**Background**

Air-quality laboratories weigh thousands of 47 mm PM2.5 filters a year, before and after sampling. Done by hand, each weighing ties up a trained person and risks static, drafts and a touched membrane. A small instrument company that supplies regional laboratories needs a filter weighing robot in a draft enclosure, on its own table. It builds each one to order, ten a year.

**Goals**

- Weigh at least 45 filters in one unattended session, with regular zero readings, to 1 µg.
- Keep two further batches waiting inside the enclosure.
- Identify each filter by the code on its support ring.
- Remove static charge before weighing, and touch nothing but the ring.
- Record air temperature, humidity and pressure near the balance.

**Constraints**

- Filter: 47 mm across, with a support ring 0.41 mm thick and 40 mm inside.
- Balance: a bought weighing cell, 5 g by 1 µg, 110 mm wide and 106 mm high on three feet. Its pan socket, 3.05 mm square, 8 mm deep and turned 45° to the cell's sides, is in the top of a 7 mm post. The post ends 20 mm above the cell's top, in the middle of a 60 mm recess, 3 mm deep. Its terminal and electronics stand apart.
- The robot must not touch the balance during a weighing, and a misplaced load must not fall on the cell.
- Opening the enclosure, or pressing a stop button, must stop all motion. Nothing may drop when power fails, and the operator must then be able to free the filters by hand.
- Supply: 24 V, 150 W. No mains inside the enclosure.
- Room: 20 to 23 °C, 30 to 40% relative humidity.
- Floor area with the table, doors shut: 2.1 × 1.05 m. Total mass: 420 kg at most. The operator sits, so the work surface is no higher than 850 mm.

**Design reasoning**

**What should move, the filter or the batch?**

The filter settles the layout. Its ring is 3.5 mm wide and 0.41 mm thick, and it is all I may touch. A gantry with a fork would pick up and set down each filter twice per weighing, and every handover can drop or charge it. Instead I leave the filters in a tray and carry the whole tray over a fixed balance. Lowering the tray brings the pan up through a pocket, and the pan lifts the filter 2.5 mm off its ledge. Nothing grips it.

The price is room. Nine columns and six rows at 55 mm give 54 pockets. One stays empty for the zero reading, so 53 filters fit. The outer columns lie 220 mm from the tray's middle, and the code reader and the nearer static source stand 110 mm either side of the pan, so X needs ±330 mm. The tray's box is 580 mm wide: 580 + 660 = 1240 mm, between uprights 1290 mm apart. Y needs ±137.5 mm and gets ±150. The enclosure becomes 1460 × 750 × 610 mm, on a table of 1828 × 914 mm.

**A weighing chamber that closes itself**

The pan is a gilded brass cross on a square stem, so the cell's socket keeps its arms in line with four notches in each pocket. The arms are 3 mm wide in 8 mm notches, 2.5 mm clear a side. Pan and stem hold about 320 mm³ of brass, 2.7 g, which leaves the cell room for a filter.

A gilded ring stands in the cell's recess and ends 1 mm under the lowered tray. A lid lies on the tray. Ring, pocket and lid then enclose the filter, and the robot still doesn't touch the balance.

Tray, lid and rails are nickel-plated aluminium. Anodising would insulate them; the plating earths them through the stainless box. In a room at 30 to 40% humidity, charge leaks away only slowly. Two polonium-210 discs take it off from 20 mm below the filter. A powered ioniser would bring high voltage beside the cell. The discs lose half their strength in about 138 days, so the laboratory must replace them and hold them under its rules for such sources.

**Keeping a wrong tray off the cell**

A rigid Z drive could press on the cell with its full thrust. So the box only lies on a flange of the spindle's collar: the motor can lift it, never push it down. Caps on the guide rods stop the box 0.5 mm below its working position, inside the ring's 1 mm gap. Four 6 mm guard pins round the pan end 1.5 mm above its tips. They enter 9 mm holes in the tray, and a misplaced tray lands on them first. Their plate spans the cell with 1.4 mm of air and stands on the balance's base plate, so that load bypasses the cell.

A tray can also slip from the hand, so the plate reaches back to the cell's rear, on four posts 132 mm apart in x and 188 mm in y. A covered tray of 3 kg that falls from the raised box's height, 39 mm, brings 3 × 9.81 × 0.039 = 1.15 J. I take half the plate's width, 78 × 8 mm, as a beam between two posts: 188³ / (48 × 69 000 × 3330) = 0.0006 mm/N. It bends √(2 × 1150 × 0.0006) = 1.2 mm and stays off the cell. In front of the posts the plate overhangs by 84 mm: 84² × 272 / (3 × 69 000 × 3330) = 0.0028 mm/N, which the 64 mm bore round the ring raises to about 0.0031. There the same blow would bend it 2.7 mm, onto the cell.

**Axes**

I estimate 20 kg moving in X, 15 kg in Y and 10 kg in Z.

X: a toothed belt on a 19 mm pulley would turn 0.7 N·m into about 74 N. A ball screw of 20 mm lead gives 2π × 0.7 × 0.9 / 0.02 = 198 N from the same motor, and a 1 N·m brake holds about 310 N against an operator's push, where the belt would leave 105 N. The need is 20 kg × 1.5 m/s² plus some 15 N of drag, 45 N. At 200 mm/s I expect about 85 N to be left.

Y: a 0.4 N·m motor lies folded back beside a screw of 10 mm lead, joined by a short belt. 2π × 0.28 × 0.85 / 0.01 = 150 N, against about 40 N.

Z: a 0.5 N·m motor with a nut in its rotor drives a spindle of 2 mm lead. 2π × 0.35 × 0.32 / 0.002 = 350 N, against 100 N of weight and some acceleration. At an efficiency of 0.32 the thread locks itself, so Z needs no brake. Three 12 mm rods guide the box in ball bushings, set 530 mm apart in x and 310 mm in y.

X runs on two 15 mm profile rails under aluminium beams of 25 × 50 mm, which span 1315 mm. With 100 N on each at mid-span, the sag is 100 × 1315³ / (48 × 69 000 × 260 000) = 0.26 mm. With Y at its end, the load hangs outside the beams: one carries about 220 N and sags 0.6 mm, while the other is pulled up with about 20 N. The pan lies midway between them, so the tray's height there keeps close to the mean. The levelling feet set the 1 mm ring gap with the gantry loaded.

**Ten a year**

No piece earns a mould. Frame and uprights are sawn from aluminium profile, most with tapped ends. Beams, bridge, carriage, nut brackets and tray are milled 6061. Hood and cable troughs are laser-cut and bent 5052, the box is 304 sheet on an aluminium frame, and the panes are laser-cut acrylic. This asks for straight bends and flat blanks in the sheet, and for milled seats where rails must agree in height. Dowels fix the X bearings and motor on one line.

I buy the motors, screws, rails, bushings, hinges, latches, switches, balance, reader, probe and the granite. The table top is 28 mm thick and weighs 124 kg; at double the thickness the whole would pass 420 kg.

**Leads, stops and a hand release**

Two drag chains of 18 mm radius carry flat cables 1.5 mm thick, one chain for X and one for Y. The Z motor's cable has both ends on the same plate and never flexes. The motion board sits behind the rear beam, away from the balance.

The stop button and the contacts of both doors and the roof feed two relays in series, which cut motor power; the X and Y brakes then fall in. One relay coil also returns through a switch that sees the tray, the other through one that sees the box front. X and Y are released only when a third switch sees the box raised clear of the guard pins.

After a power cut, ten turns of the collar raise the box 10 mm. The pins stand 9 mm into the tray, so the tray then slides out.

**Building and reaching it**

The enclosure's floor frame and the balance go onto the table first, and the robot's base frame is lowered over the balance. The gantry is built on the bench. The rods go into their bushings before they are tightened to the box, and the ball nuts' flanges are tightened last, so neither is forced out of line. Hood, panes, roof and doors close it. For service the roof comes off by four screws and the hood cover by ten; no lead is fixed to either.

**Check against the brief**

- 45 filters with zero readings: met, 53 and an empty pocket.
- 1 µg: the cell reads it; repeatability is to be tested. Robot and balance have separate feet but share the granite, and the doors leave gaps of 4 mm between them, 5 mm at the posts and 8 mm above, so the small chamber must do most of the draft work.
- Two waiting batches: met, one tray on the table and one on the hood. The upper one goes in with only 12 mm to spare below the front's top rail.
- Codes: to be tested. The pocket shows only 1.5 mm of the ring's width, and all of it only at the notches, so codes must be small and lie there. Whether the buyer's filters carry such codes is still to be asked; if not, the pockets need wider notches.
- Static removal: to be tested. Contact with the ring only: met; the pan's tips bear 21.5 to 22 mm from the centre, and the ring starts at 20. Of these 1.5 mm the play of tray and filter can take 1.1, so the pocket positions must be taught to within 0.4 mm.
- Climate record: met. A probe records all three values 0.15 m from the pan; under the hood's right end it would hang about 0.7 m away. It stands on the balance's base plate, in front of the cell, and the lowered box passes about 60 mm above it.
- No contact with the balance: met by the 1 mm gap, once set, and by the 1.5 mm round the guard pins, of which the tray's play takes 0.9 and the teaching 0.4. Misplaced load: met in part. The pins catch a tray that the robot lowers in the wrong place, except one pitch beyond the last column: there they enter the outermost holes and the box's floor would land on the ring, so the controller must refuse to lower the box while its middle is between 222 and 328 mm from the pan in x; that rule is still to be written and tested. Between its posts the guard plate keeps a tray dropped by hand off the cell from up to 55 mm above it, in front of them only from 10 mm. A higher fall would bend it onto the cell. The plate also leaves the cell's front 13 mm bare, and a tray that falls edge first can strike the ring, which stands 14 mm above the plate. A stiffer plate with posts and cover at the front, and a shield for the ring, have to be worked out, and the model doesn't have them.
- Stopping and holding: met by design for the doors, the roof and the stop button; the circuit is tested on each unit. The roof is held by screws, but lifting it off opens the enclosure too, so it has a contact in the doors' circuit. This sits on the left pane, with only the magnet on the roof. Z has no encoder or lower switch, so a short stroke shows only as a filter that isn't lifted.
- Hand release: met.
- 24 V, 150 W: met. The board's fuse passes 4 A, 96 W; balance and reader add about 17 W, at 12 and 5 V, from two converters beside the supply under the table. No mains enters the enclosure.
- Floor area: met, 1828 × 914 mm; the plugs at the rear use a little of the rest.
- Mass: met, about 367 kg. Work surface: met, 760 mm.

design.py (build123d, millimetres) builds the pieces and their assembly, and ends with product, the parts list, where each made piece names the folder of its shop programs. Its other words: bodies: what moves as one, the first standing still; joins: how the copies of a body hold; joints: a tree, each at 0 in the pose drawn; stops: copies that meet at the end of a range; couples: gears, screws, belts and cables; followers: pushed along until they touch; cables: drawn only; order: each copy with the way it comes from, and how far; show: about six seconds of the product at work; yearly: how many are made in a year; spec: the ratings, loads, sizes and flows of such a product; drives: what moves each axis; tools: tool points with their payload; unit: two parts of one bought reducer or screw. Part 1 of 4:

FILE: design.py
"""Filter weighing robot: an XYZ stage carries a boxed tray of 47 mm filters over a fixed microbalance, inside a draft enclosure."""

from functools import cache
from math import cos, pi, radians, sin, tan

from build123d import *


UP, DOWN, RIGHT, LEFT, REAR, FRONT = (0, 0, 1), (0, 0, -1), (1, 0, 0), (-1, 0, 0), (0, 1, 0), (0, -1, 0)
SIDES = (-1, 1)
ON, UNDER = (Align.CENTER, Align.CENTER, Align.MIN), (Align.CENTER, Align.CENTER, Align.MAX)
PITCH = {3: 0.5, 4: 0.7, 5: 0.8, 6: 1.0, 8: 1.25}
CLEAR = {3: 3.4, 4: 4.5, 5: 5.5, 6: 6.6}
CLINCH_HOLE = {3: 4.2, 4: 5.4}
SUNK_HEAD = {4: 9, 5: 11.2}
WASHER, LARGE_WASHER = {3: (7, 3.2, 0.5), 4: (9, 4.3, 0.8), 5: (10, 5.3, 1), 6: (12, 6.4, 1.6)}, (18, 6.4, 1.6)
FINE_TAP, SHORT_TAP, TAP = 8, 10, 12
LEAD_IN, PILOT_PLAY, LOOSE = 0.5, 0.05, 0.5
DOWEL, DOWEL_IN, DOWEL_DEPTH, DOWEL_PRESS, DOWEL_SLIP = (4, 16), 8, 10, 3.98, 4.02  # dowels to ISO 2338: reamed tight in one piece, free in the other

# Granite weighing table
TOP = 760
TABLE_L, TABLE_D, SLAB_T, TABLE_CUT = 1828, 914, 28, 178
TABLE_X, TABLE_Y = -84, -156
LEG_X, LEG_Y, LEG_D = 640, 30, 630
FOOT_SEAT, DAMPER_SEAT, SEAT_GAP = 3, 5, 0.3  # the feet of robot and balance stand in drilled seats, which locate the one to the other

# Enclosure
CASE_L, CASE_D, CASE_H = 1460, 750, 610
MID_Y = CASE_D / 2
BAR = 25
SLOT_W = 6.4
SLOT_LIP, SLOT_INNER, SLOT_DEPTH, SLOT_FLOOR, CORE_D, CORE_TAP = 2, 14, 8, 5.8, 5, 16  # inside the profile
ALL_SLOTS, ONE_SLOT = (0, 90, 180, 270), (0,)
POST_X, POST_Y, POST_Z = (CASE_L - BAR) / 2, (CASE_D - BAR) / 2, (CASE_H - BAR) / 2
OPEN_L, OPEN_D, OPEN_H = CASE_L - 2 * BAR, CASE_D - 2 * BAR, CASE_H - 2 * BAR
CUBE_BORE, CUBE_WALL = 11.5, 3.5
PANE_T = 6
PANE_LAP, PANE_PLAY = 5, 1  # in the slots, with room to grow in the warm
DOOR_W, DOOR_H, DOOR_GAP, DOOR_Z = 698, 550, 2, TOP + 302
HINGE_W, HINGE_H, HINGE_T, HINGE_BARREL, HINGE_OUT, HINGE_SEAT = 57.2, 63.5, 6.5, 13, 7.5, 4
HINGE_HOLES, HINGE_DZ = (38, 47.6), 192
HINGE_X = POST_X - HINGE_HOLES[0] / 2
DOOR_SWING, DOOR_HOLE = 138, 6
KNOB_X, KNOB_D, KNOB_L = 28, 32, 28
STOP_SIZE = (36, 15, 14)
CATCH, CATCH_SEAT, CATCH_X, CATCH_Z, STRIKE = (8, 3), 7.9, 10.5, 7.5, (14, 11, 1)  # a magnet in the stop holds each door by a steel strike, with about 9 N
CONTACT_X, CONTACT, MAGNET = 70, (25, 5, 6), (25, 6, 6)  # the doors' magnets, and reed contacts in the floor rail's slot, so that the roof carries no lead
ROOF_CONTACT_Y, ROOF_CONTACT_Z = 70, TOP + 570  # a third contact, on the left pane, sees a magnet under the roof's rail
STATION, STATION_Y, STATION_LUG, STATION_SCREW_DY = (68, 68, 56), 250, (4, 100), 42  # the stop button's case, on the table at the operator's right hand
GLAND_Y, GLAND_Z, GLAND_D, GLAND_THREAD, GLAND_HOLE = 350, TOP + 55, 12, 15, 12.3  # for its lead
SOCKET_XS, SOCKET_Z, SOCKET_HOLE = (560, 600, 640, 680), TOP + 118, 16.2
SOCKET_KEYS = {"B": 180, "A": 0, "D": 90, "L": 270}  # M12 codings for reader, balance, data and supply: no plug fits another's socket; each is drawn with one key

# Base frame and uprights
BASE_L, BASE_D, BASE_H, BASE_Z = 1340, 630, 50, TOP + 50
UPRIGHT_X, UPRIGHT_DY, UPRIGHT_L = (BASE_L - BAR) / 2, 92.5, 400
BASE_HOLLOW = (19, 16)
FOOT_X, FOOT_D = 630, 32
FOOT_IN, FOOT_HOLE = 14, 22  # the studs level the robot by 6 up or down
GUSSET_LEG, GUSSET_LAND, GUSSET_T, GUSSET_HOLE, GUSSET_CBORE, GUSSET_SEAT = 42, 4, 22, 22, 10, 6

# Hood
HOOD_L, HOOD_D, HOOD_H, HOOD_Y, HOOD_Z = 1422, 490, 171, 95, TOP + 392
HOOD_T, HOOD_R, HOOD_NOSE_R, HOOD_SLOPE, HOOD_CREST = 2, 2, 45, 30, 167
HOOD_NOSE = HOOD_H - HOOD_CREST * tan(radians(HOOD_SLOPE))
HOOD_GAP, HOOD_FLANGE, HOOD_SCREW_IN, HOOD_HOLE, RELIEF = 0.5, 20, 11, 5.5, 2
HOOD_FRONT_TAB, HOOD_TOP_TAB, HOOD_REAR_TAB = (0, 43), (178, 479), (0, 158)
HOOD_FRONT_SCREWS, HOOD_TOP_SCREWS, HOOD_REAR_SCREWS = (32,), (190, 435), (32, 130)

# Travel of the box's middle from the pan, and where it stands
POCKET_PITCH, COLUMNS, ROWS = 55, 9, 6
X_TRAVEL, Y_TRAVEL, Z_TRAVEL = 330, 150, 24  # as far as uprights, doors and collar allow
BOX_X, BOX_Y = 4 * POCKET_PITCH, MID_Y - 1.5 * POCKET_PITCH

# Gantry
BEAM_H, BEAM_Z = 50, BASE_Z + BASE_H + UPRIGHT_L
HEAD_T, HEAD_L, HEAD_H, HEAD_CUT, HEAD_WINDOW, HEAD_WINDOW_Z = 6, 400, 150, 90, (190, 70), 55
BEAM_L = HOOD_L - 2 * HOOD_T - 2 * HEAD_T
BEAM_SCREW_ZS, CROSS_SCREW_ZS, CROSS_DOWEL_ZS = (12, 38), (16, 34), (6, 44)
HEAD_Z = BEAM_Z + BEAM_H - HEAD_H
STUDS = [(s * y, z) for s in SIDES for y, z in ((135, 20), (55, 135))]
HEAD_SCREWS = [(s * UPRIGHT_DY, HEAD_H - BEAM_H + z) for s in SIDES for z in BEAM_SCREW_ZS]
SEAT_L, SEAT_DEPTH, SEAT_PLAY = 920, 1, 0.1
# Miniature profile rails: width, height, hole pitch, length, then the block's width, length, top, and its square of holes and their depth
X_RAIL = dict(w=15, h=10, pitch=40, length=900, block_w=32, block_l=58.8, top=16, holes=25, tapped=4)
Y_RAIL = dict(w=12, h=8, pitch=25, length=400, block_w=27, block_l=45.4, top=13, holes=20, tapped=3.5)
RAIL_CBORE = 4.5
# The X rails are tapped, and screwed through slots in the beams, which take up the 0.1% by which a hardened rail's pitch strays
X_RAIL_THREAD, X_RAIL_SLOT, X_RAIL_GRIP, X_RAIL_WELL = 4, 5.5, 10, 10
X_RAIL_SCREWS = sorted(s * holes * X_RAIL["pitch"] for s in SIDES for holes in (1, 3, 6, 8, 11))
Y_RAIL_SCREWS = (-187.5, -137.5, -12.5, 12.5, 137.5, 187.5)
X_BLOCK_DX, Y_RAIL_DX, Y_BLOCK_DY = 65, 65, 24
PLATE_T, BLOCK_CBORE = 10, (6.5, 3)
BRIDGE_W, BRIDGE_L, BRIDGE_WINDOW, BRIDGE_WINDOW_Y = 200, 400, (64, 110), 100
BRIDGE_Z = BEAM_Z + SEAT_DEPTH - X_RAIL["top"] - PLATE_T
CARRIAGE_W, CARRIAGE_L, CARRIAGE_NOTCH, CARRIAGE_WEB = 164, 96, 76, 36
CARRIAGE_Z = BRIDGE_Z + SEAT_DEPTH - Y_RAIL["top"] - PLATE_T

# Ball screws and their bearings, alike on X and Y
SCREW_D, X_LEAD, Y_LEAD = 12, 20, 10
JOURNAL_D, BEARING_D, BEARING_W, BEARING_RING = 8, 22, 7, 12.5
DRIVE_D, DRIVE_FLAT, LOCK_L, DRIVE_L = 6, 2.5, 9, 14
NUT_D, NUT_L, NUT_FLANGE, NUT_FLATS, NUT_FLANGE_T = 24, 40, 40, 30, 8
NUT_BORE, NUT_HOLE = 25, 4.8  # the nut floats 0.4 every way in its bracket until its flange is screwed tight
NUT_HOLES = [(16 * cos(radians(a)), 16 * sin(radians(a))) for a in (30, 150, 210, 330)]
BRACKET_W, BRACKET_T, AXIS_H, BRACKET_OVER, BRACKET_SCREW, BRACKET_DOWEL = 64, 20, 34, 17, 22, 10
BLOCK_T, BLOCK_SHOULDER, Y_BLOCK_W, Y_BLOCK_OVER, Y_BLOCK_SEAT = 18, 18, 72, 19, 30
SEAT_FLOOR = 4.2  # the fixed pair of bearings stands 0.2 proud, so that the retainer clamps it
CLAMPED = SEAT_FLOOR + 2 * BEARING_W
BUFFER_D, BUFFER_L, BUFFER_X, OVERRUN = 15, 15, 28, 2
SENSOR_L, SENSOR_OUT, SENSOR_NUT = 50, 12, (8, 13, 4)
X_HALF, Y_HALF = (travel + BRACKET_T / 2 + OVERRUN + BUFFER_L for travel in (X_TRAVEL, Y_TRAVEL))
X_AXIS_Z, Y_AXIS_Z = BRIDGE_Z + PLATE_T + AXIS_H, CARRIAGE_Z - AXIS_H
Y_BLOCK_BASE = Y_AXIS_Z - BRIDGE_Z - SEAT_DEPTH
CROSS_L = 2 * UPRIGHT_DY - BAR
RETAINER_W, RETAINER_T, RETAINER_HOLES = 36, 4, 26
FLOAT, SPACER_PLAY = 0.5, 0.2  # end float of the far bearing, each way
SPACER_L = BLOCK_T - SEAT_FLOOR - BEARING_W - 2 * FLOAT
COUPLING_D, COUPLING_L, COUPLING_AT, COUPLING_SET = 25, 30, 31, 6
MOTOR_PLATE_T, MOTOR_PLATE_AT, MOTOR_PLATE_W, MOTOR_PLATE_DROP = 12, 59, 74, 29
# Stepper faces to NEMA 23 and NEMA 17: frame, square of holes, pilot, shaft, flat, shaft length, then body, rotor and brake
NEMA23 = dict(frame=56.4, holes=47.14, pilot=38.1, shaft=6.35, flat=2.7, out=21, length=56, rotor=36, brake=54)
NEMA17 = dict(frame=42.3, holes=31, pilot=22, shaft=5, flat=2, out=24, length=48, rotor=24, brake=40)
MOTOR_FLANGE_T, MOTOR_TAPPED, PILOT_SEAT, BRAKE_L, ENCODER = 5, 4.5, 2.5, 30, (38, 16)
Y_MOTOR_PAD = (52, 44)
BELT_CENTRES, BELT_W, BELT_T, BELT_TAKE_UP = 110, 6, 1.2, 2
PULLEY_D, PULLEY_AT, PULLEY_HUB, PULLEY_L = 18.6, 28, 7, 16

# Lobed plate and Z axis
LOBE_Z, LOBE_T, LOBE_R, STEM_W, STEM_END, FORK_X, FORK_R = TOP + 336, 25, 25, 80, 60, -165, 20
FORK_ROD_X, FORK_ROD_Y, STEM_ROD_X = -275, 155, 255
RODS = [(FORK_ROD_X, -FORK_ROD_Y), (FORK_ROD_X, FORK_ROD_Y), (STEM_ROD_X, 0)]
HANGER_D, HANGER_AT, HANGER_CBORE, HANGER_THREADS = 14, (92, 48), (10, 12), (5, 5)
HANGER_L = CARRIAGE_Z - LOBE_Z - LOBE_T
ROD_D, ROD_HOLE, ROD_THREADS = 12, 14, (6, 4)
BUSH_D, BUSH_PILOT, BUSH_FLANGE, BUSH_FLANGE_T, BUSH_SLEEVE, BUSH_PCD, BUSH_SEAT = 21, 6, 42, 6, 34, 32, 2
CAP_D, CAP_T, CAP_GAP = 20, 4, 0.5
WELL_D, WELL_DEPTH = 22, 8  # the rods' caps and the spindle's flag sink into the plate
SPINDLE_D, SPINDLE_L, Z_LEAD = 8, 134, 2
Z_MOTOR_POCKET, Z_MOTOR_CORNER, Z_MOTOR_IN = 43, 5.5, 10  # the motor is let into the plate
SPINDLE_END, SPINDLE_FLATS, SPINDLE_FLATS_L, SPINDLE_TAIL, Z_MOTOR_CBORE = 6, 4.5, 12, 9, (6.5, 3)
# The flag trips the Z switch once the box and its floor screws stand above the guard pins; the switch's slot sets the trip by 2 either way
FLAG_D, FLAG_H = 20, 10
Z_SWITCH_Z, Z_SWITCH_GAP, Z_SWITCH_SLOT, Z_BRACKET_X, EARTH_SCREW = 27, 0.8, (4, 8.5), 20, (200, 12)
COLLAR_D, COLLAR_H, SPINDLE_NUT = 26, 20, (6, 10, 3)
# The box only lies on a flange of the collar, so the spindle can lift it but never press it down
COLLAR_FLANGE, COLLAR_HOLE, COLLAR_THREAD, LIFT_OFF = (34, 4), 26.6, 15, 20
# Hand lift: the lock nut is run up and the collar turned after it; ten turns draw the tray off the guard pins and the pan
HAND_LIFT = 12
# An arm on the spindle's flats slides along a pin in the box: it keeps the spindle from turning, and is the collar's seat
KEY_W, KEY_T, KEY_X, KEY_PIN, KEY_SLOT, KEY_PLAY = 16, 4, 30, (5, 40), 3, 0.3

# Tray box
BOX_W, BOX_H, BOX_Z, BOX_FRONT, BOX_REAR = 580, 82, TOP + 166, -190, 198
BOX_T = BOX_R = 1.2
BOX_BEND = BOX_T + BOX_R
SIDE_REAR, FOOT_FLANGE = 194, 12
ROD_L = LOBE_Z + LOBE_T - WELL_DEPTH + CAP_GAP - BOX_Z - BOX_H
FLOOR_W, FLOOR_FRONT, FLOOR_REAR, FLOOR_LIP, FLOOR_WINDOW = 576, -193, 196.6, 7, (508, 344)
FLOOR_SCREW_X, FLOOR_SCREW_YS = 283, (-140, 0, 140)
FLAP_Y, FLAP_PLAY, FLAP_SIDE, FLAP_SWING = -197.7, 0.5, 24, 110
PIVOT_Y, PIVOT_Z, PIVOT_D, PIVOT_HOLE, PIVOT_SEAT, PIVOT_HEAD, PIVOT_SLOT = -182, 10, 7, 7.4, 4.2, (10, 2), (1, 1)
PIVOT_SHOULDER, PIVOT_THREAD = BOX_T + 2 * FLAP_PLAY, 8
FRAME_W, FRAME_D, FRAME_T, FRAME_BAR, FRAME_HUB = 570, 376, 10, 28, 80
FRAME_Z = BOX_H - BOX_T - FRAME_T
COLLAR_Z = FRAME_Z - COLLAR_FLANGE[1]
COLLAR_L, SPINDLE_Z = BOX_H + COLLAR_H - COLLAR_Z, COLLAR_Z - SPINDLE_FLATS_L
SPINDLE_END_L = SPINDLE_FLATS_L + COLLAR_L + SPINDLE_NUT[2] + HAND_LIFT
LID_SCREW_X, LID_SCREW_Y = 270, 176
LID_SCREWS = [(LID_SCREW_X, s * LID_SCREW_Y) for s in SIDES] + [(-LID_SCREW_X, 0)]
EARTH_STUD = (-35, LID_SCREW_Y)
LATCH_XS, LATCH_SCREW, LATCH_PIVOT, LATCH_SWING = (-240, 0, 240), (12, 17), (14, 9), 55
TRAY_L, TRAY_W, TRAY_T, TRAY_PLAY = 530, 346, 10, 0.4
# The tray slides in on two rails, between their flanks, until its rear notches meet two pins; turned round, it stands 28 out and the box won't shut
TRAY_RAIL, TRAY_RAIL_X, RAIL_LAND, RAIL_FLARE, RAIL_TAPPED = (34, 352, 12), 270, 6, (6, 30), 7
TRAY_NOTCH, NOTCH_R = (8, 28), 3.5
TRAY_PIN_D, TRAY_PIN_SEAT = 5, 4.98
TRAY_PIN_X, TRAY_PIN_Y = TRAY_L / 2 - NOTCH_R, TRAY_W / 2 - TRAY_NOTCH[1] + TRAY_PIN_D / 2
TRAY_Z = BOX_Z + 2 * BOX_T + RAIL_LAND
# The lid shuts the pockets from above; its lip is the tray's pull, and the box front pushes the tray home by it
LID_T, LID_LIP, LID_FRONT = 1.5, 20, FLAP_Y + BOX_T + FLAP_PLAY
LID_PIN, LID_PIN_AT, LID_PIN_HOLE, LID_PIN_SLOT = (7.1, 8), (256, -82.5), 7.4, 3  # two clinched standoffs are its pins; the tray has a hole at the left, a slot at the right
# The pockets take the 47 mm filter with its 0.41 mm ring
FILTER_D, FILTER_T, FILTER_RING, MEMBRANE_T = 47, 0.41, 40, 0.05
POCKET_D, POCKET_OPEN, POCKET_LEDGE, POCKET_WALL, POCKET_CONE = 47.5, 43, 5, 0.8, 60
FORCEPS_D, FORCEPS_R, FORCEPS_ANGLE = 8, 22.5, 45  # four notches through each ledge pass the forceps and the pan's arms
POCKETS = [((i - (COLUMNS - 1) / 2) * POCKET_PITCH, (j - (ROWS - 1) / 2) * POCKET_PITCH) for i in range(COLUMNS) for j in range(ROWS)]
# Four holes round each pocket take the guard pins
GUARD_HOLE, GUARD_HOLES = 9, [((i - COLUMNS / 2) * POCKET_PITCH, (j - ROWS / 2) * POCKET_PITCH) for i in range(COLUMNS + 1) for j in range(ROWS + 1)]
# Two switches of 2 reach see the tray's rear edge and the shut front, and drop out when the tray is 1.5 off its place or the front 1.3
BOX_SWITCH, BOX_SWITCH_HOLES, BOX_SWITCH_X, TRAY_SWITCH_GAP, FRONT_SWITCH_GAP, BOX_STANDOFF_L = (28, 16, 10), (10, 12), 60, 0.5, 0.7, 8
TRAY_SWITCH_Y, FRONT_SWITCH_Y = TRAY_W / 2 + TRAY_SWITCH_GAP, FLAP_Y + BOX_T + FRONT_SWITCH_GAP
GROMMET_AT, GROMMET_HOLE, GROMMET_BORE, GROMMET_LIP = (118, 145), 9.5, 6.4, (12, 1.5)
TABLE_TRAY, HOOD_TRAY = (-422, 355), (267, 450)

# Balance
DECK_X, DECK_Y, DECK_T, DECK_Z, DECK_FOOT_IN = (-170, 85), (80, 655), 25, TOP + 20, (30, 130)
DAMPER_D, DECK_THREAD = 30, (-42, 10)
DECK_TOP = DECK_Z + DECK_T
DECK_FEET = [(x, y - MID_Y) for x in (DECK_X[0] + DECK_FOOT_IN[0], DECK_X[1] - DECK_FOOT_IN[0]) for y in (DECK_Y[0] + DECK_FOOT_IN[1], DECK_Y[1] - DECK_FOOT_IN[0])]
CELL_D, CELL_L, CELL_H, CELL_FOOT, CELL_FEET = 110, 265, 105, (20, 7), [(0, 0), (-35, 200), (35, 200)]
# With the box down, shield ring, pocket and lid make a shut chamber round pan and filter; the ring stays 1 short of the tray, so that the robot never touches the balance
RING_D, RING_BORE, RING_SEAT, RING_PLAY, RING_GAP = 60, 54, 3, 0.2, 1
RING_H = TRAY_Z - RING_GAP - (DECK_TOP + CELL_H - RING_SEAT)
# The pan's four tips lift the filter by its ring; it takes 2.7 g of the cell's 5
PAN_R, PAN_ARM, PAN_HUB, PAN_T, PAN_TIP, PAN_LIFT = 22, 3, 9, 0.5, 3.5, 2.5
PAN_STEM, PAN_SOCKET, PAN_PROUD, PAN_PLAY = (3.2, 18), (3.05, 8), 1, 0.1
STEM_FOOT = (PAN_SOCKET[0] - PAN_PLAY, PAN_SOCKET[1] + 1)  # milled to slip into the cell's square socket and stand on its floor
PAN_Z = TRAY_Z + POCKET_LEDGE + PAN_LIFT - PAN_TIP
STEM_Z = PAN_Z + PAN_T + PAN_PROUD - PAN_STEM[1]
STAND_X, STAND_FOOT, STAND_D = -2 * POCKET_PITCH, (50, 12), 40
# Four guard pins end 1.5 above the pan's tips and 1 under the tray's lid. They enter the tray before the pan does, and hold it within 1.5, where the pan has 2.3;
# a tray that lies wrong comes down on them and is lifted off its rails. Their plate spans the cell without touching it
GUARD_PIN, GUARD_PIN_SEAT, GUARD_PIN_OVER = (6, 32), 5.98, 1.5
GUARD_PLATE_X, GUARD_PLATE_Y, GUARD_PLATE_T, GUARD_PLATE_BORE = (-187, 78), (-42, 54, 270), 8, 64  # behind the sources it narrows to the cell, and covers it to its rear
GUARD_POST_D, GUARD_POSTS, POST_THREADS = 20, [(66, 42), (-66, 42), (66, 230), (-66, 230)], (5, 5)
STAND_H = PAN_Z + PAN_TIP + GUARD_PIN_OVER - GUARD_PIN[1] - DECK_TOP
# A filter is lowered to 20 above a source. The eighth column takes the outer one, with the pan beside the box; all others the inner one
SOURCE, SOURCE_XS = (25, 3), (STAND_X, STAND_X - POCKET_PITCH)
GUARD_T, GUARD_SCREW_X, GUARD_SLOT, GUARD_PITCH, GUARD_SLOTS = 1.2, 16.5, 4.5, 6.5, (13, 18, 13)
READER_X, READER, READER_Z = 2 * POCKET_PITCH, (52, 40, 32), 68
ARM_Y, ARM_W, ARM_FOOT, ARM_SCREW_IN, ARM_SCREW_US, READER_SCREW_DY = 115, 50, 28, 19, (10, 40), 12
TERMINAL, TERMINAL_AT, TERMINAL_FRONT, TERMINAL_RIDGE = (205, 118, 72), (487, 172), 34, 98
SCREEN, BEZEL, SCREEN_UP = (116, 44), (142, 64), 62
UNIT, UNIT_AT = (212, 227, 95), (474, 318)

# Wiring and its brackets
SHEET_T, STOUT_T = 2, 4  # brackets that a hand can reach are stout; all are bent to an inner radius of one thickness
SHEET_R, SHEET_BEND = SHEET_T, 2 * SHEET_T
TIE_MOUNT = (13, 13, 4)
CLAMP, CLAMP_WAY, CLAMP_FLOOR, CLAMP_SEAT = (22, 14, 10), (15, 3), 5, 2
BEAM_CLAMP_XS, UPRIGHT_CLAMP_Z, BOARD_CLAMP = (515, 605), TOP + 410, (-20, -44)
LOBE_CLAMP_XS = (185, 215)
BEAM_REAR = MID_Y + UPRIGHT_DY + BAR / 2
TROUGH_L, TROUGH_W, TROUGH_LEGS, TROUGH_SCREW_XS, TROUGH_SCREW_Z = 700, 58, (30, 14), (-300, 0, 300), 22
CHAIN, CHAIN_R, CHAIN_L, CHAIN_Y = (27, 15), 18, 440, 32  # width and height, bend radius, length, and its middle from the beam
CHAIN_END, CHAIN_FLOOR, CHAIN_CHEEK, CHAIN_HOLES, FLAT_CABLE = 30, 2, 3.5, (8, 22), 1.5
MAST_X, MAST_Y, MAST_W, MAST_FOOT, MAST_SCREW_DX, MAST_SCREW_IN, SHELF_W = 62, 167, 60, 32, 20, 18, 92
CHAIN_X = MAST_X - MAST_W / 2
MAST_H = BEAM_Z + SHEET_T + 2 * CHAIN_R - BRIDGE_Z - PLATE_T
JUNCTION, JUNCTION_SCREW_DX, LOBE_JUNCTION_X, JUNCTION_CBORE = (50, 38, 16), 15, 135, (8, 11)
# The Y chain is of the same links. It lies in a trough on two posts under the bridge's left edge, and an arm on the carriage draws it
Y_CHAIN_X, Y_CHAIN_Y, Y_CHAIN_L = -119, 5, 240
Y_TROUGH_X, Y_TROUGH_W, Y_TROUGH_LEG, TROUGH_POST_AT = -140, 56, 16, (-92, 190)
CHAIN_ARM_X, CHAIN_ARM_Y, CHAIN_ARM_PAD, CHAIN_ARM_SCREW_XS = (-134, -50), (-9, 9), (30, 37), (-75, -57)
Y_TROUGH_TOP = CARRIAGE_Z - 2 * CHAIN_R
TROUGH_POST_L = BRIDGE_Z - Y_TROUGH_TOP
BOARD, BOARD_HOLE_D, BOARD_X, BOARD_Z, STANDOFF_L = (160, 100, 1.6), 3.2, 555, TOP + 475, 10
BOARD_HOLES = [(x, s * 45) for x in (-75, 0, 75) for s in SIDES]
BOARD_PLATE, BOARD_PLATE_UP, BOARD_PLATE_SCREWS = (170, 128), 9, (130, 62)
PLUGS = {"supply": (-62, -38), "data": (-40, -40), "X motor": (-20, -40), "X brake": (13, -40), "stop": (-43, -22), "doors": (-62, 36),
         "X encoder": (-36, 40), "X home": (-16, 40), "gantry signals": (20, 40), "gantry motors": (50, 40)}
# The climate probe lies along x in front of the cell, on the balance plate: its cable end, its height over the plate, and its bracket
PROBE_X, PROBE_UP, PROBE_D, PROBE_L, PROBE_PAD, PROBE_HOLES = 60, 50, 20, 108, 12, (-20, -7)
CLIP_Y, CLIP_W, CLIP_FOOT, CLIP_H, CLIP_SCREW = -105, 44, 30, 60, (14, 19)


# ---------------------------------------------------------------- shared features

def at(point, z=UP, x=None):
    """A place with its z axis along z."""
    return Plane(point, x_dir=x, z_dir=z).location


def square_of(side, other=None):
    return [(i * side / 2, j * (other or side) / 2) for i in SIDES for j in SIDES]


def tap_hole(d, depth):
    """A blind thread, with the tap drill three pitches deeper."""
    Hole(d / 2, depth)
    Hole((d - PITCH[d]) / 2, depth + 3 * PITCH[d])


def lead_in_bore(d, depth=None, lead_in=LEAD_IN):
    Hole(d / 2, depth)
    Cone(d / 2, d / 2 + lead_in, lead_in, align=UNDER, mode=Mode.SUBTRACT)


def flange_section(t, r, height):
    """Section of a square bend and its leg; the sheet ends at x = 0 and the leg rises to height."""
    with BuildSketch() as section:
        with Locations((0, r + t)):
            Circle(r + t)
            Circle(r, mode=Mode.SUBTRACT)
        Rectangle(r + t, r + t, align=Align.MIN, mode=Mode.INTERSECT)
        with Locations((r, r + t)):
            Rectangle(t, height - r - t, align=Align.MIN)
    return section.sketch


def flange(start, end, outward, rise, t, r, height):
    """Adds a flange along the bend's tangent line, from start to end on the sheet's outer face."""
    along = Vector(outward).cross(Vector(rise))
    start, end = sorted((Vector(start), Vector(end)), key=along.dot)
    extrude(Plane(start, x_dir=outward, z_dir=along) * flange_section(t, r, height), (end - start).length, dir=along)


def slot_section(opened=True):
    half = [(SLOT_INNER / 2, -SLOT_LIP), (SLOT_INNER / 2, -SLOT_DEPTH + (SLOT_INNER - SLOT_FLOOR) / 2), (SLOT_FLOOR / 2, -SLOT_DEPTH)]
    half = [(SLOT_W / 2, 0), (SLOT_W / 2, -SLOT_LIP)] * opened + half
    with BuildSketch() as slot:
        Polygon(*[(-x, y) for x, y in half], *half[::-1], align=None)
    return slot.sketch


def square_section(open_faces):
    """25 mm frame profile with an M6 core; open_faces are the angles of its open slots from +y."""
    slots = [Rot(0, 0, a) * Pos(0, BAR / 2) * slot_section(a in open_faces) for a in ALL_SLOTS]
    with BuildSketch() as section:
        RectangleRounded(BAR, BAR, 1)
        Circle(CORE_D / 2, mode=Mode.SUBTRACT)
        add(slots, mode=Mode.SUBTRACT)
    return section.sketch


def base_section():
    """25 x 50 profile with smooth sides, two M6 cores and a slot above and below."""
    slots = [Rot(0, 0, a) * Pos(0, BASE_H / 2) * slot_section() for a in (0, 180)]
    with BuildSketch() as section:
        RectangleRounded(BAR, BASE_H, 1)
        RectangleRounded(*BASE_HOLLOW, 2, mode=Mode.SUBTRACT)
        with Locations((0, -BAR / 2), (0, BAR / 2)):
            Circle(CORE_D / 2, mode=Mode.SUBTRACT)
        add(slots, mode=Mode.SUBTRACT)
    return section.sketch


def tapped_profile(section, length, cores=(0,)):
    with BuildPart() as bar:
        extrude(section, length / 2, dir=UP, both=True)
        with Locations(*[at((0, y, s * length / 2), (0, 0, s)) for s in SIDES for y in cores]):
            Hole(3, CORE_TAP)
    return bar.part


# ---------------------------------------------------------------- enclosure

def make_long_rail():
    return tapped_profile(square_section(ALL_SLOTS), OPEN_L)


def make_short_rail():
    return tapped_profile(square_section(ALL_SLOTS), OPEN_D)


def make_post():
    return tapped_profile(square_section(ALL_SLOTS), OPEN_H)


def make_corner_cube():
    with BuildPart() as cube:
        Box(BAR, BAR, BAR)
        with Locations(*[at(Vector(way) * BAR / 2, way) for way in (RIGHT, REAR, UP)]):
            Hole(CUBE_BORE / 2, BAR - CUBE_WALL)
            Hole(CLEAR[6] / 2)
    return cube.part


def pane(width, height, holes=(), upright=True):
    """A pane that laps into the slots round an opening, notched for the corner cubes; an upright one stands on the lower two."""
    size, notch = (width + 2 * PANE_LAP, height + 2 * PANE_LAP), 2 * (PANE_LAP + PANE_PLAY)
    with BuildPart() as sheet:
        with BuildSketch():
            Rectangle(*size)
            with Locations(*[(x, y - PANE_PLAY * upright) for x, y in square_of(*size)]):
                Rectangle(notch, notch, mode=Mode.SUBTRACT)
            for x, y, d in holes:
                with Locations((x, y)):
                    Circle(d / 2, mode=Mode.SUBTRACT)
        extrude(amount=PANE_T)
    return sheet.part


def make_top_pane():
    return pane(OPEN_L, OPEN_D, upright=False)


def make_rear_pane():
    return pane(OPEN_L, OPEN_H, [(x, SOCKET_Z - TOP - CASE_H / 2, SOCKET_HOLE) for x in SOCKET_XS])


def make_right_pane():
    return pane(OPEN_D, OPEN_H, [(GLAND_Y - MID_Y, GLAND_Z - TOP - CASE_H / 2, GLAND_HOLE)])


def make_left_pane():
    return pane(OPEN_D, OPEN_H)


def make_door():
    with BuildPart() as door:
        with BuildSketch():
            with Locations((DOOR_GAP + DOOR_W / 2, 0)):
                RectangleRounded(DOOR_W, DOOR_H, 2)
            with Locations((KNOB_X, 0)):
                Circle(CLEAR[6] / 2, mode=Mode.SUBTRACT)
            with Locations(*[(HINGE_X - HINGE_HOLES[0] / 2, s * HINGE_DZ + k * HINGE_HOLES[1] / 2) for s in SIDES for k in SIDES]):
                Circle(DOOR_HOLE / 2, mode=Mode.SUBTRACT)
        extrude(amount=PANE_T)
    return door.part


STOP_FACE = PANE_T + STRIKE[2] - BAR / 2


def make_door_stop():
    length, depth, height = STOP_SIZE
    with BuildPart() as stop:
        with BuildSketch():
            with Locations((0, STOP_FACE + depth / 2)):
                RectangleRounded(length, depth, 3)
        extrude(amount=height)
        Hole(CLEAR[5] / 2)
        with Locations(*[at((s * CATCH_X, STOP_FACE, CATCH_Z), FRONT) for s in SIDES]):
            Hole(CATCH_SEAT / 2, CATCH[1])
    return stop.part


# ---------------------------------------------------------------- base frame

def make_base_bar():
    with BuildPart() as bar:
        extrude(base_section(), BASE_L / 2, dir=UP, both=True)
        with Locations(*[at((BAR / 2, y, z), RIGHT) for y, z in square_of(BAR, 2 * UPRIGHT_X)]):
            Hole(CLEAR[6] / 2)
        with Locations(*[at((0, -BASE_H / 2, s * FOOT_X), FRONT) for s in SIDES]):
            Hole(CLEAR[6] / 2, FOOT_HOLE)
    return bar.part


def make_side_bar():
    with BuildPart() as bar:
        add(tapped_profile(base_section(), BASE_D - 2 * BAR, (-BAR / 2, BAR / 2)))
        with Locations(*[at((0, BASE_H / 2, s * UPRIGHT_DY), REAR) for s in SIDES]):
            Hole(CLEAR[6] / 2)
    return bar.part


def make_upright():
    return tapped_profile(square_section(ONE_SLOT), UPRIGHT_L)


def make_gusset():
    with BuildPart() as gusset:
        with BuildSketch():
            Polygon((0, 0), (GUSSET_LEG, 0), (GUSSET_LEG, GUSSET_LAND), (GUSSET_LAND, GUSSET_LEG), (0, GUSSET_LEG), align=None)
        extrude(amount=GUSSET_T)
        with Locations(at((GUSSET_HOLE, GUSSET_LEG, GUSSET_T / 2), REAR), at((GUSSET_LEG, GUSSET_HOLE, GUSSET_T / 2), RIGHT)):
            Hole(GUSSET_CBORE / 2, GUSSET_LEG - GUSSET_SEAT)
            Hole(CLEAR[5] / 2)
    return gusset.part


# ---------------------------------------------------------------- hood

def hood_outline(inset, below=0):
    """The hood's side view, so far inside its outer face."""
    slope = radians(HOOD_SLOPE)
    nose, crest = HOOD_NOSE - inset * tan(radians(45 - HOOD_SLOPE / 2)), HOOD_CREST + inset * tan(slope / 2)
    corners = [(inset, -below), (HOOD_D - inset, -below), (HOOD_D - inset, HOOD_H - inset), (crest, HOOD_H - inset), (inset, nose)]
    with BuildSketch() as outline:
        Polygon(*corners, align=None)
        for corner, r in zip(corners[2:], (HOOD_R + HOOD_T, HOOD_R + HOOD_T, HOOD_NOSE_R)):
            fillet(outline.vertices().sort_by_distance(corner)[0], r - inset)
    return outline.sketch


def make_hood_cover():
    screw_x = HOOD_L / 2 - HOOD_SCREW_IN
    with BuildPart() as cover:
        extrude(Plane.YZ * hood_outline(0), HOOD_L / 2, both=True)
        extrude(Plane.YZ * hood_outline(HOOD_T, 1), HOOD_L, both=True, mode=Mode.SUBTRACT)
        with Locations(*[at((s * screw_x, u, v), way) for s in SIDES for u, v, way in HOOD_SCREWS]):
            Hole(HOOD_HOLE / 2, 2 * HOOD_T)
    return cover.part


HOOD_SCREWS = [(0, v, FRONT) for v in HOOD_FRONT_SCREWS] + [(u, HOOD_H, UP) for u in HOOD_TOP_SCREWS] + [(HOOD_D, v, REAR) for v in HOOD_REAR_SCREWS]
HOOD_EDGE = 2 * HOOD_T + HOOD_R
# The three tabs of a hood end: the ends of the bend's tangent line, and the way out
HOOD_TABS = [([(HOOD_EDGE, v, 0) for v in HOOD_FRONT_TAB], LEFT), ([(u, HOOD_H - HOOD_EDGE, 0) for u in HOOD_TOP_TAB], REAR), ([(HOOD_D - HOOD_EDGE, v, 0) for v in HOOD_REAR_TAB], RIGHT)]


def hood_end_face():
    """The flat part of a hood end, cut back and relieved at its tabs."""
    outline = hood_outline(HOOD_T + HOOD_GAP)
    with BuildSketch() as face:
        add(outline)
        for (start, end), way in HOOD_TABS:
            span = (Vector(end) - Vector(start)).length
            with Locations(Location((Vector(start) + Vector(end)) / 2, (0, 0, Vector(RIGHT).get_signed_angle(Vector(way), Vector(UP))))):
                Rectangle(10, span, align=(Align.MIN, Align.CENTER), mode=Mode.SUBTRACT)
                with Locations(*[(4, s * (span + RELIEF) / 2) for s in SIDES]):
                    Rectangle(10, RELIEF, mode=Mode.SUBTRACT)
        with Locations(*[(MID_Y + y - HOOD_Y, HEAD_Z + z - HOOD_Z) for y, z in STUDS]):
            Circle(2, mode=Mode.SUBTRACT)
    return face.sketch


def make_left_hood_end():
    with BuildPart() as end:
        extrude(hood_end_face(), HOOD_T, dir=UP)
        for (start, stop), way in HOOD_TABS:
            flange(start, stop, way, UP, HOOD_T, HOOD_R, HOOD_FLANGE)
        with Locations(*[at((u, v, HOOD_SCREW_IN), (way[1], way[2], 0)) for u, v, way in HOOD_SCREWS]):
            Hole(CLINCH_HOLE[4] / 2, 3 * HOOD_T)
    return end.part


def make_right_hood_end():
    with BuildPart() as end:
        add(make_left_hood_end())
        mirror(about=Plane.YZ, mode=Mode.REPLACE)
    return end.part


# Ties the beams together and carries a hood end
def make_head_plate():
    with BuildPart() as plate:
        with BuildSketch():
            half = [(HEAD_L / 2, 0), (HEAD_L / 2, HEAD_H - HEAD_CUT), (HEAD_L / 2 - HEAD_CUT, HEAD_H)]
            Polygon(*half, *[(-x, y) for x, y in half[::-1]], align=None)
            fillet(vertices(), 4)
            with Locations((0, HEAD_WINDOW_Z)):
                RectangleRounded(*HEAD_WINDOW, 10, mode=Mode.SUBTRACT)
        extrude(amount=HEAD_T)
        with Locations(*STUDS):
            Hole(CLEAR[4] / 2)
        with Locations(*[(y, z, HEAD_T) for y, z in HEAD_SCREWS]):
            CounterSinkHole(CLEAR[5] / 2, SUNK_HEAD[5] / 2, counter_sink_angle=90)
    return plate.part


# ---------------------------------------------------------------- gantry

CROSS_XS = (-X_HALF - BLOCK_T / 2, X_HALF + BLOCK_T / 2, X_HALF + MOTOR_PLATE_AT + MOTOR_PLATE_T / 2)
CROSS_SCREW_YS, CROSS_DOWEL_YS = ([BEAM_Z + z - X_AXIS_Z for z in heights] for heights in (CROSS_SCREW_ZS, CROSS_DOWEL_ZS))
FRONT_BEAM_THREADS = [(x, X_AXIS_Z - BEAM_Z) for x in BEAM_CLAMP_XS]
REAR_BEAM_THREADS = [(x, TROUGH_SCREW_Z) for x in TROUGH_SCREW_XS] + [(BOARD_X + s * BOARD_PLATE_SCREWS[0] / 2, BOARD_Z + BOARD_PLATE_SCREWS[1] - BEAM_Z) for s in SIDES]


def beam(rear_holes):
    with BuildPart() as bar:
        Box(BEAM_L, BAR, BEAM_H, align=ON)
        Box(SEAT_L, X_RAIL["w"] + SEAT_PLAY, 2 * SEAT_DEPTH, mode=Mode.SUBTRACT)
        fillet(bar.edges().filter_by(Axis.Z).filter_by(lambda e: e.length < 2 * SEAT_DEPTH), 5.5)
        with BuildSketch():
            with Locations(*[(x, 0) for x in X_RAIL_SCREWS]):
                SlotOverall(X_RAIL_SLOT, CLEAR[X_RAIL_THREAD])
        extrude(amount=BEAM_H, mode=Mode.SUBTRACT)
        with Locations(*[(x, 0, BEAM_H) for x in X_RAIL_SCREWS]):
            Hole(X_RAIL_WELL / 2, BEAM_H - SEAT_DEPTH - X_RAIL_GRIP)
        with Locations(*[(s * UPRIGHT_X, 0) for s in SIDES]):
            Hole(CLEAR[6] / 2, 2 * BEAM_H)
        for heights, d in ((CROSS_SCREW_ZS, CLEAR[5]), (CROSS_DOWEL_ZS, DOWEL_SLIP)):
            with Locations(*[at((x, 0, z), REAR) for x in CROSS_XS for z in heights]):
                Hole(d / 2, BAR)
        with Locations(*[at((s * BEAM_L / 2, 0, z), (s, 0, 0)) for s in SIDES for z in BEAM_SCREW_ZS]):
            tap_hole(5, TAP)
        for x, z in rear_holes:
            with Locations(at((x, BAR / 2, z), REAR)):
                tap_hole(4, SHORT_TAP)
    return bar.part


def make_front_beam():
    return beam(FRONT_BEAM_THREADS)


def make_rear_beam():
    return beam(REAR_BEAM_THREADS)


def bearing_seat():
    """Seat for two 608 bearings with the retainer's threads, and the threads for buffer and home switch."""
    with Locations((0, 0, BLOCK_T)):
        lead_in_bore(BEARING_D, BLOCK_T - SEAT_FLOOR)
        Hole(BLOCK_SHOULDER / 2)
        with Locations(*square_of(RETAINER_HOLES)):
            tap_hole(3, FINE_TAP)
        with Locations((-BUFFER_X, 0)):
            Hole(2)
        with Locations((BUFFER_X, 0)):
            Hole(4)


def cross_holes(thickness):
    """Two threads and two dowel holes in each end; the dowels hold bearings and motor on one line."""
    with Locations(*[at((s * CROSS_L / 2, y, thickness / 2), (s, 0, 0)) for s in SIDES for y in CROSS_DOWEL_YS]):
        Hole(DOWEL_PRESS / 2, DOWEL_DEPTH)
    with Locations(*[at((s * CROSS_L / 2, y, thickness / 2), (s, 0, 0)) for s in SIDES for y in CROSS_SCREW_YS]):
        tap_hole(5, TAP)


def make_x_bearing_block():
    with BuildPart() as block:
        with Locations((0, BEAM_Z - X_AXIS_Z)):
            Box(CROSS_L, BEAM_H, BLOCK_T, align=(Align.CENTER, Align.MIN, Align.MIN))
        bearing_seat()
        cross_holes(BLOCK_T)
    return block.part


def make_y_bearing_block():
    with BuildPart() as block:
        with BuildSketch() as outline:
            with Locations((0, Y_BLOCK_BASE)):
                Rectangle(Y_BLOCK_W, Y_BLOCK_OVER - Y_BLOCK_BASE, align=(Align.CENTER, Align.MIN))
            fillet(outline.vertices().group_by(Axis.Y)[-1], 5)
        extrude(amount=BLOCK_T)
        bearing_seat()
        with Locations(*[at((s * BRACKET_SCREW, Y_BLOCK_BASE, BLOCK_T / 2), FRONT) for s in SIDES]):
            tap_hole(5, TAP)
    return block.part


def make_x_motor_plate():
    with BuildPart() as plate:
        with BuildSketch() as outline:
            with Locations((0, BEAM_Z - X_AXIS_Z)):
                Rectangle(CROSS_L, BEAM_H, align=(Align.CENTER, Align.MIN))
            Rectangle(MOTOR_PLATE_W, MOTOR_PLATE_DROP, align=(Align.CENTER, Align.MAX))
            fillet(outline.vertices().filter_by(lambda v: abs(v.X) < CROSS_L / 2 - 1 and v.Y > -MOTOR_PLATE_DROP + 1), 6.5)
            fillet(outline.vertices().group_by(Axis.Y)[0], 3)
        extrude(amount=MOTOR_PLATE_T)
        with Locations((0, 0, MOTOR_PLATE_T)):
            lead_in_bore(NEMA23["pilot"] + PILOT_PLAY)
            with Locations(*square_of(NEMA23["holes"])):
                Hole(2)
        cross_holes(MOTOR_PLATE_T)
    return plate.part


def make_nut_bracket():
    with BuildPart() as bracket:
        with BuildSketch() as outline:
            with Locations((0, -AXIS_H)):
                Rectangle(BRACKET_W, AXIS_H + BRACKET_OVER, align=(Align.CENTER, Align.MIN))
            fillet(outline.vertices().group_by(Axis.Y)[-1], 5)
        extrude(amount=BRACKET_T / 2, both=True)
        with Locations((0, 0, BRACKET_T / 2)):
            lead_in_bore(NUT_BORE)
            with Locations(*NUT_HOLES):
                tap_hole(4, SHORT_TAP)
        with Locations(*[at((s * BRACKET_SCREW, -AXIS_H, 0), FRONT) for s in SIDES]):
            tap_hole(5, TAP)
        with Locations(*[at((s * BRACKET_DOWEL, -AXIS_H, 0), FRONT) for s in SIDES]):
            Hole(DOWEL_PRESS / 2, DOWEL_DEPTH)
    return bracket.part


def retainer_holes():
    Hole(BLOCK_SHOULDER / 2)
    with Locations(*square_of(RETAINER_HOLES)):
        Hole(CLEAR[3] / 2)


def make_retainer():
    with BuildPart() as plate:
        with BuildSketch():
            RectangleRounded(RETAINER_W, RETAINER_W, 4)
        extrude(amount=RETAINER_T)
        retainer_holes()
    return plate.part


def make_bearing_spacer():
    with BuildPart() as spacer:
        Cylinder((BEARING_D - SPACER_PLAY) / 2, SPACER_L, align=ON)
        chamfer(spacer.edges().filter_by(GeomType.CIRCLE), LEAD_IN)
        Hole(BLOCK_SHOULDER / 2)
    return spacer.part


def make_y_motor_plate():
    """Retains the Y bearings and carries the motor in slots that tension the belt."""
    with BuildPart() as plate:
        with BuildSketch() as outline:
            with Locations((-BELT_CENTRES / 2, 0)):
                Rectangle(BELT_CENTRES + RETAINER_W, RETAINER_W)
            with Locations((-BELT_CENTRES, 0)):
                Rectangle(*Y_MOTOR_PAD)
            fillet(outline.vertices(), 1.5)
            with Locations((-BELT_CENTRES, 0)):
                SlotCenterToCenter(2 * BELT_TAKE_UP, NEMA17["pilot"] + 0.4, mode=Mode.SUBTRACT)
                with Locations(*square_of(NEMA17["holes"])):
                    SlotCenterToCenter(2 * BELT_TAKE_UP, 4, mode=Mode.SUBTRACT)
        extrude(amount=RETAINER_T)
        retainer_holes()
    return plate.part


X_BLOCKS = square_of(2 * X_BLOCK_DX, 2 * UPRIGHT_DY)
Y_BLOCKS = square_of(2 * Y_RAIL_DX, 2 * Y_BLOCK_DY)
X_BLOCK_SCREWS = [(x + i, y + j) for x, y in X_BLOCKS for i, j in square_of(X_RAIL["holes"])]
Y_BLOCK_SCREWS = [(x + i, y + j) for x, y in Y_BLOCKS for i, j in square_of(Y_RAIL["holes"])]
Y_BEARING_SCREWS = square_of(2 * BRACKET_SCREW, 2 * Y_HALF + BLOCK_T)
MAST_SCREWS = [(MAST_X + s * MAST_SCREW_DX, MAST_Y + MAST_SCREW_IN) for s in SIDES]
HANGERS = square_of(*HANGER_AT)
TROUGH_POSTS = [(TROUGH_POST_AT[0], s * TROUGH_POST_AT[1]) for s in SIDES]
CHAIN_ARM_SCREWS = [(x, 0) for x in CHAIN_ARM_SCREW_XS]


def block_screw_holes(points):
    with Locations(*[at((x, y, 0), DOWN) for x, y in points]):
        CounterBoreHole(CLEAR[3] / 2, BLOCK_CBORE[0] / 2, BLOCK_CBORE[1])

def bearing_block_seat(side):
    """Cut with the rails' seats, so that the Y screw's height doesn't hang on the plate's thickness."""
    with BuildSketch() as seat:
        with Locations((0, side * BRIDGE_L / 2)):
            RectangleRounded(Y_BLOCK_W + SEAT_PLAY, 2 * Y_BLOCK_SEAT, 5.5)
    return seat.sketch


def make_bridge():
    seats = [bearing_block_seat(s) for s in SIDES]
    with BuildPart() as bridge:
        with BuildSketch():
            RectangleRounded(BRIDGE_W, BRIDGE_L, 6)
            with Locations(*[(0, s * BRIDGE_WINDOW_Y) for s in SIDES]):
                RectangleRounded(*BRIDGE_WINDOW, 8, mode=Mode.SUBTRACT)
        extrude(amount=PLATE_T)
        with Locations(*[(s * Y_RAIL_DX, 0) for s in SIDES]):
            Box(Y_RAIL["w"] + SEAT_PLAY, BRIDGE_L, 2 * SEAT_DEPTH, mode=Mode.SUBTRACT)
        for seat in seats:
            extrude(seat, SEAT_DEPTH, dir=UP, mode=Mode.SUBTRACT)
        block_screw_holes(X_BLOCK_SCREWS)
        with Locations(*[(s * Y_RAIL_DX, y) for s in SIDES for y in Y_RAIL_SCREWS]):
            Hole(1.5)
        with Locations(*Y_BEARING_SCREWS, *TROUGH_POSTS, *[(0, s * BRACKET_SCREW) for s in SIDES]):
            Hole(CLEAR[5] / 2)
        with Locations(*[(0, s * BRACKET_DOWEL) for s in SIDES]):
            Hole(DOWEL_SLIP / 2)
        with Locations(*MAST_SCREWS):
            Hole(2)
    return bridge.part


def make_carriage():
    with BuildPart() as carriage:
        with BuildSketch() as outline:
            Rectangle(CARRIAGE_W, CARRIAGE_L)
            with Locations(*[(0, s * CARRIAGE_L / 2) for s in SIDES]):
                Rectangle(CARRIAGE_NOTCH, CARRIAGE_L - CARRIAGE_WEB, mode=Mode.SUBTRACT)
            fillet(outline.vertices(), 5.5)
        extrude(amount=PLATE_T)
        block_screw_holes(Y_BLOCK_SCREWS)
        with Locations(*HANGERS, *[(s * BRACKET_SCREW, 0) for s in SIDES]):
            Hole(CLEAR[5] / 2)
        with Locations(*[(s * BRACKET_DOWEL, 0) for s in SIDES]):
            Hole(DOWEL_SLIP / 2)
        with Locations(*CHAIN_ARM_SCREWS):
            Hole(2)
    return carriage.part


def pillar(d, length, low_thread, top_thread):
    """A round bar with chamfered ends, tapped at both."""
    with BuildPart() as bar:
        Cylinder(d / 2, length, align=ON)
        chamfer(bar.edges().filter_by(GeomType.CIRCLE), LEAD_IN)
        with Locations(at((0, 0, 0), DOWN)):
            tap_hole(low_thread, TAP)
        with Locations((0, 0, length)):
            tap_hole(top_thread, TAP)
    return bar.part


def make_hanger():
    return pillar(HANGER_D, HANGER_L, *HANGER_THREADS)


# ---------------------------------------------------------------- Z axis

BUSH_SCREWS = [(BUSH_PCD / 2 * cos(radians(a)), BUSH_PCD / 2 * sin(radians(a))) for a in range(45, 360, 90)]
Z_BRACKET = dict(width=22, length=22, holes=[(s * 5.5, 14) for s in SIDES], height=38, leg_holes=[(0, Z_SWITCH_Z)], t=SHEET_T, slot=Z_SWITCH_SLOT)
Z_BRACKET_SCREWS = [(Z_BRACKET_X + v, -u) for u, v in Z_BRACKET["holes"]]
LOBE_JUNCTION_SCREWS = [(LOBE_JUNCTION_X + s * JUNCTION_SCREW_DX, 0) for s in SIDES]
STEM_TAPER = (STEM_W / 2 - LOBE_R) / (STEM_ROD_X - STEM_END)
LOBE_CLAMPS = [Plane((x, LOBE_R + STEM_TAPER * (STEM_ROD_X - x), LOBE_T / 2), x_dir=(1, -STEM_TAPER, 0), z_dir=(STEM_TAPER, 1, 0)) for x in LOBE_CLAMP_XS]  # on the stem's rear edge


def z_motor_pocket():
    with BuildSketch() as pocket:
        RectangleRounded(Z_MOTOR_POCKET, Z_MOTOR_POCKET, Z_MOTOR_CORNER)
    return pocket.sketch


def make_lobed_plate():
    pocket = z_motor_pocket()
    with BuildPart() as plate:
        with BuildSketch() as outline:
            for rod in RODS[:2]:
                SlotCenterPoint(((rod[0] + FORK_X) / 2, rod[1] / 2), rod, 2 * LOBE_R)
            Polygon((FORK_X, -STEM_W / 2), (STEM_END, -STEM_W / 2), (STEM_ROD_X, -LOBE_R), (STEM_ROD_X, LOBE_R), (STEM_END, STEM_W / 2), (FORK_X, STEM_W / 2), align=None)
            with Locations(RODS[2]):
                Circle(LOBE_R)
            fillet(outline.vertices().filter_by(lambda v: abs(v.X - FORK_X) < 2 * LOBE_R), FORK_R)
        extrude(amount=LOBE_T)
        with Locations(*[at((x, y, 0), DOWN, RIGHT) for x, y in RODS]):
            lead_in_bore(BUSH_D + PILOT_PLAY, BUSH_PILOT + LEAD_IN)
            Hole(ROD_HOLE / 2)
            with Locations(*BUSH_SCREWS):
                tap_hole(4, SHORT_TAP)
        extrude(pocket, Z_MOTOR_IN, dir=UP, mode=Mode.SUBTRACT)
        with Locations(at((0, 0, Z_MOTOR_IN), DOWN)):
            lead_in_bore(NEMA17["pilot"] + PILOT_PLAY, PILOT_SEAT)
            Hole(ROD_HOLE / 2)
        with Locations(*[at((x, y, 0), DOWN) for x, y in HANGERS]):
            CounterBoreHole(CLEAR[5] / 2, HANGER_CBORE[0] / 2, HANGER_CBORE[1])
        with Locations(*[at((x, y, 0), DOWN) for x, y in LOBE_JUNCTION_SCREWS]):
            CounterBoreHole(CLEAR[4] / 2, JUNCTION_CBORE[0] / 2, JUNCTION_CBORE[1])
        with Locations(at((*EARTH_SCREW, 0), DOWN), *LOBE_CLAMPS):
            tap_hole(4, SHORT_TAP)
        with Locations((0, 0, LOBE_T)):
            with Locations(*RODS, (0, 0)):
                Hole(WELL_D / 2, WELL_DEPTH)
            with Locations(*square_of(NEMA17["holes"])):
                CounterBoreHole(CLEAR[3] / 2, Z_MOTOR_CBORE[0] / 2, Z_MOTOR_CBORE[1])
            with Locations(*Z_BRACKET_SCREWS):
                tap_hole(4, SHORT_TAP)
    return plate.part


def make_guide_rod():
    return pillar(ROD_D, ROD_L, *ROD_THREADS)


def make_rod_cap():
    with BuildPart() as cap:
        Cylinder(CAP_D / 2, CAP_T, align=ON)
        chamfer(cap.edges().sort_by(Axis.Z)[-1], LEAD_IN)
        with Locations((0, 0, CAP_T)):
            CounterSinkHole(CLEAR[4] / 2, SUNK_HEAD[4] / 2, counter_sink_angle=90)
    return cap.part


def make_collar():
    with BuildPart() as collar:
        Cylinder(COLLAR_D / 2, COLLAR_L, align=ON)
        Cylinder(COLLAR_FLANGE[0] / 2, COLLAR_FLANGE[1], align=ON)
        rims = collar.edges().filter_by(GeomType.CIRCLE).sort_by(Axis.Z)
        chamfer([rims[0], rims[-1]], LEAD_IN)
        Hole(SPINDLE_END / 2)
        with Locations(at((0, 0, 0), DOWN)):
            Hole(CLEAR[SPINDLE_END] / 2, COLLAR_L - COLLAR_THREAD)
    return collar.part


def make_key_arm():
    with BuildPart() as arm:
        with BuildSketch():
            with Locations((KEY_X / 2, 0)):
                SlotCenterToCenter(KEY_X, KEY_W)
            with Locations((KEY_X, 0)):
                SlotCenterToCenter(KEY_SLOT, KEY_PIN[0] + KEY_PLAY, mode=Mode.SUBTRACT)
        extrude(amount=KEY_T)
        with BuildSketch():
            Circle((SPINDLE_END + KEY_PLAY) / 2)
            Rectangle(KEY_W, SPINDLE_FLATS + KEY_PLAY, mode=Mode.INTERSECT)
        extrude(amount=KEY_T, mode=Mode.SUBTRACT)
    return arm.part


# The Z switch's target, on the spindle's tail
def make_z_flag():
    with BuildPart() as flag:
        Cylinder(FLAG_D / 2, FLAG_H, align=ON)
        chamfer(flag.edges().filter_by(GeomType.CIRCLE), LEAD_IN)
        Hole(SPINDLE_END / 2)
    return flag.part


# ---------------------------------------------------------------- tray box

LATCH_SCREWS = [(x + s * LATCH_SCREW[0], BOX_FRONT + LATCH_SCREW[1]) for x in LATCH_XS for s in SIDES]
FLOOR_SCREWS = [(s * FLOOR_SCREW_X, y) for s in SIDES for y in FLOOR_SCREW_YS]
SHELL_HOLES = [(*p, CLEAR[6]) for p in RODS] + [(*p, CLEAR[3]) for p in LATCH_SCREWS + LID_SCREWS] + [(*EARTH_STUD, CLEAR[5]), (0, 0, COLLAR_HOLE + LOOSE), (*GROMMET_AT, GROMMET_HOLE)]
TRAY_SWITCH_SCREWS, FRONT_SWITCH_SCREWS = ([(BOX_SWITCH_X + s * BOX_SWITCH_HOLES[0], y + BOX_SWITCH_HOLES[1]) for s in SIDES] for y in (TRAY_SWITCH_Y, FRONT_SWITCH_Y))


def make_box_shell():
    """Lid, sides and back in one sheet; the sides turn in below to take the floor."""
    edge, back = BOX_W / 2 - BOX_BEND, BOX_REAR - BOX_BEND
    with BuildPart() as shell:
        with BuildSketch(Plane.XY.offset(BOX_H)):
            with Locations((0, BOX_FRONT)):
                Rectangle(2 * edge, SIDE_REAR - BOX_FRONT, align=(Align.CENTER, Align.MIN))
                Rectangle(2 * edge - 2 * BOX_T, back - BOX_FRONT, align=(Align.CENTER, Align.MIN))
            for x, y, d in SHELL_HOLES:
                with Locations((x, y)):
                    Circle(d / 2, mode=Mode.SUBTRACT)
        extrude(amount=-BOX_T)
        flange((BOX_T - edge, back, BOX_H), (edge - BOX_T, back, BOX_H), REAR, DOWN, BOX_T, BOX_R, BOX_H)
        for s in SIDES:
            flange((s * edge, BOX_FRONT, BOX_H), (s * edge, SIDE_REAR, BOX_H), (s, 0, 0), DOWN, BOX_T, BOX_R, BOX_H - BOX_T - BOX_BEND)
            flange((s * BOX_W / 2, BOX_FRONT, BOX_T + BOX_BEND), (s * BOX_W / 2, SIDE_REAR, BOX_T + BOX_BEND), DOWN, (-s, 0, 0), BOX_T, BOX_R, FOOT_FLANGE)
        with Locations(at((0, PIVOT_Y, PIVOT_Z), RIGHT)):
            Hole(PIVOT_SEAT / 2, BOX_W)
        with Locations(*FLOOR_SCREWS):
            Hole(CLEAR[3] / 2, 3 * BOX_T)
    return shell.part


# Open under the tray, for the shield ring to reach every pocket
def make_box_floor():
    front, back = FLOOR_FRONT + BOX_BEND, FLOOR_REAR - BOX_BEND
    with BuildPart() as floor:
        with BuildSketch():
            with Locations((0, front)):
                Rectangle(FLOOR_W, back - front, align=(Align.CENTER, Align.MIN))
            RectangleRounded(*FLOOR_WINDOW, 8, mode=Mode.SUBTRACT)
            with Locations(*FLOOR_SCREWS):
                Circle(CLEAR[3] / 2, mode=Mode.SUBTRACT)
            with Locations(*TRAY_SWITCH_SCREWS):
                Circle(CLINCH_HOLE[3] / 2, mode=Mode.SUBTRACT)
        extrude(amount=BOX_T)
        for y, way in ((front, FRONT), (back, REAR)):
            flange((-FLOOR_W / 2, y, 0), (FLOOR_W / 2, y, 0), way, UP, BOX_T, BOX_R, FLOOR_LIP)
    return floor.part
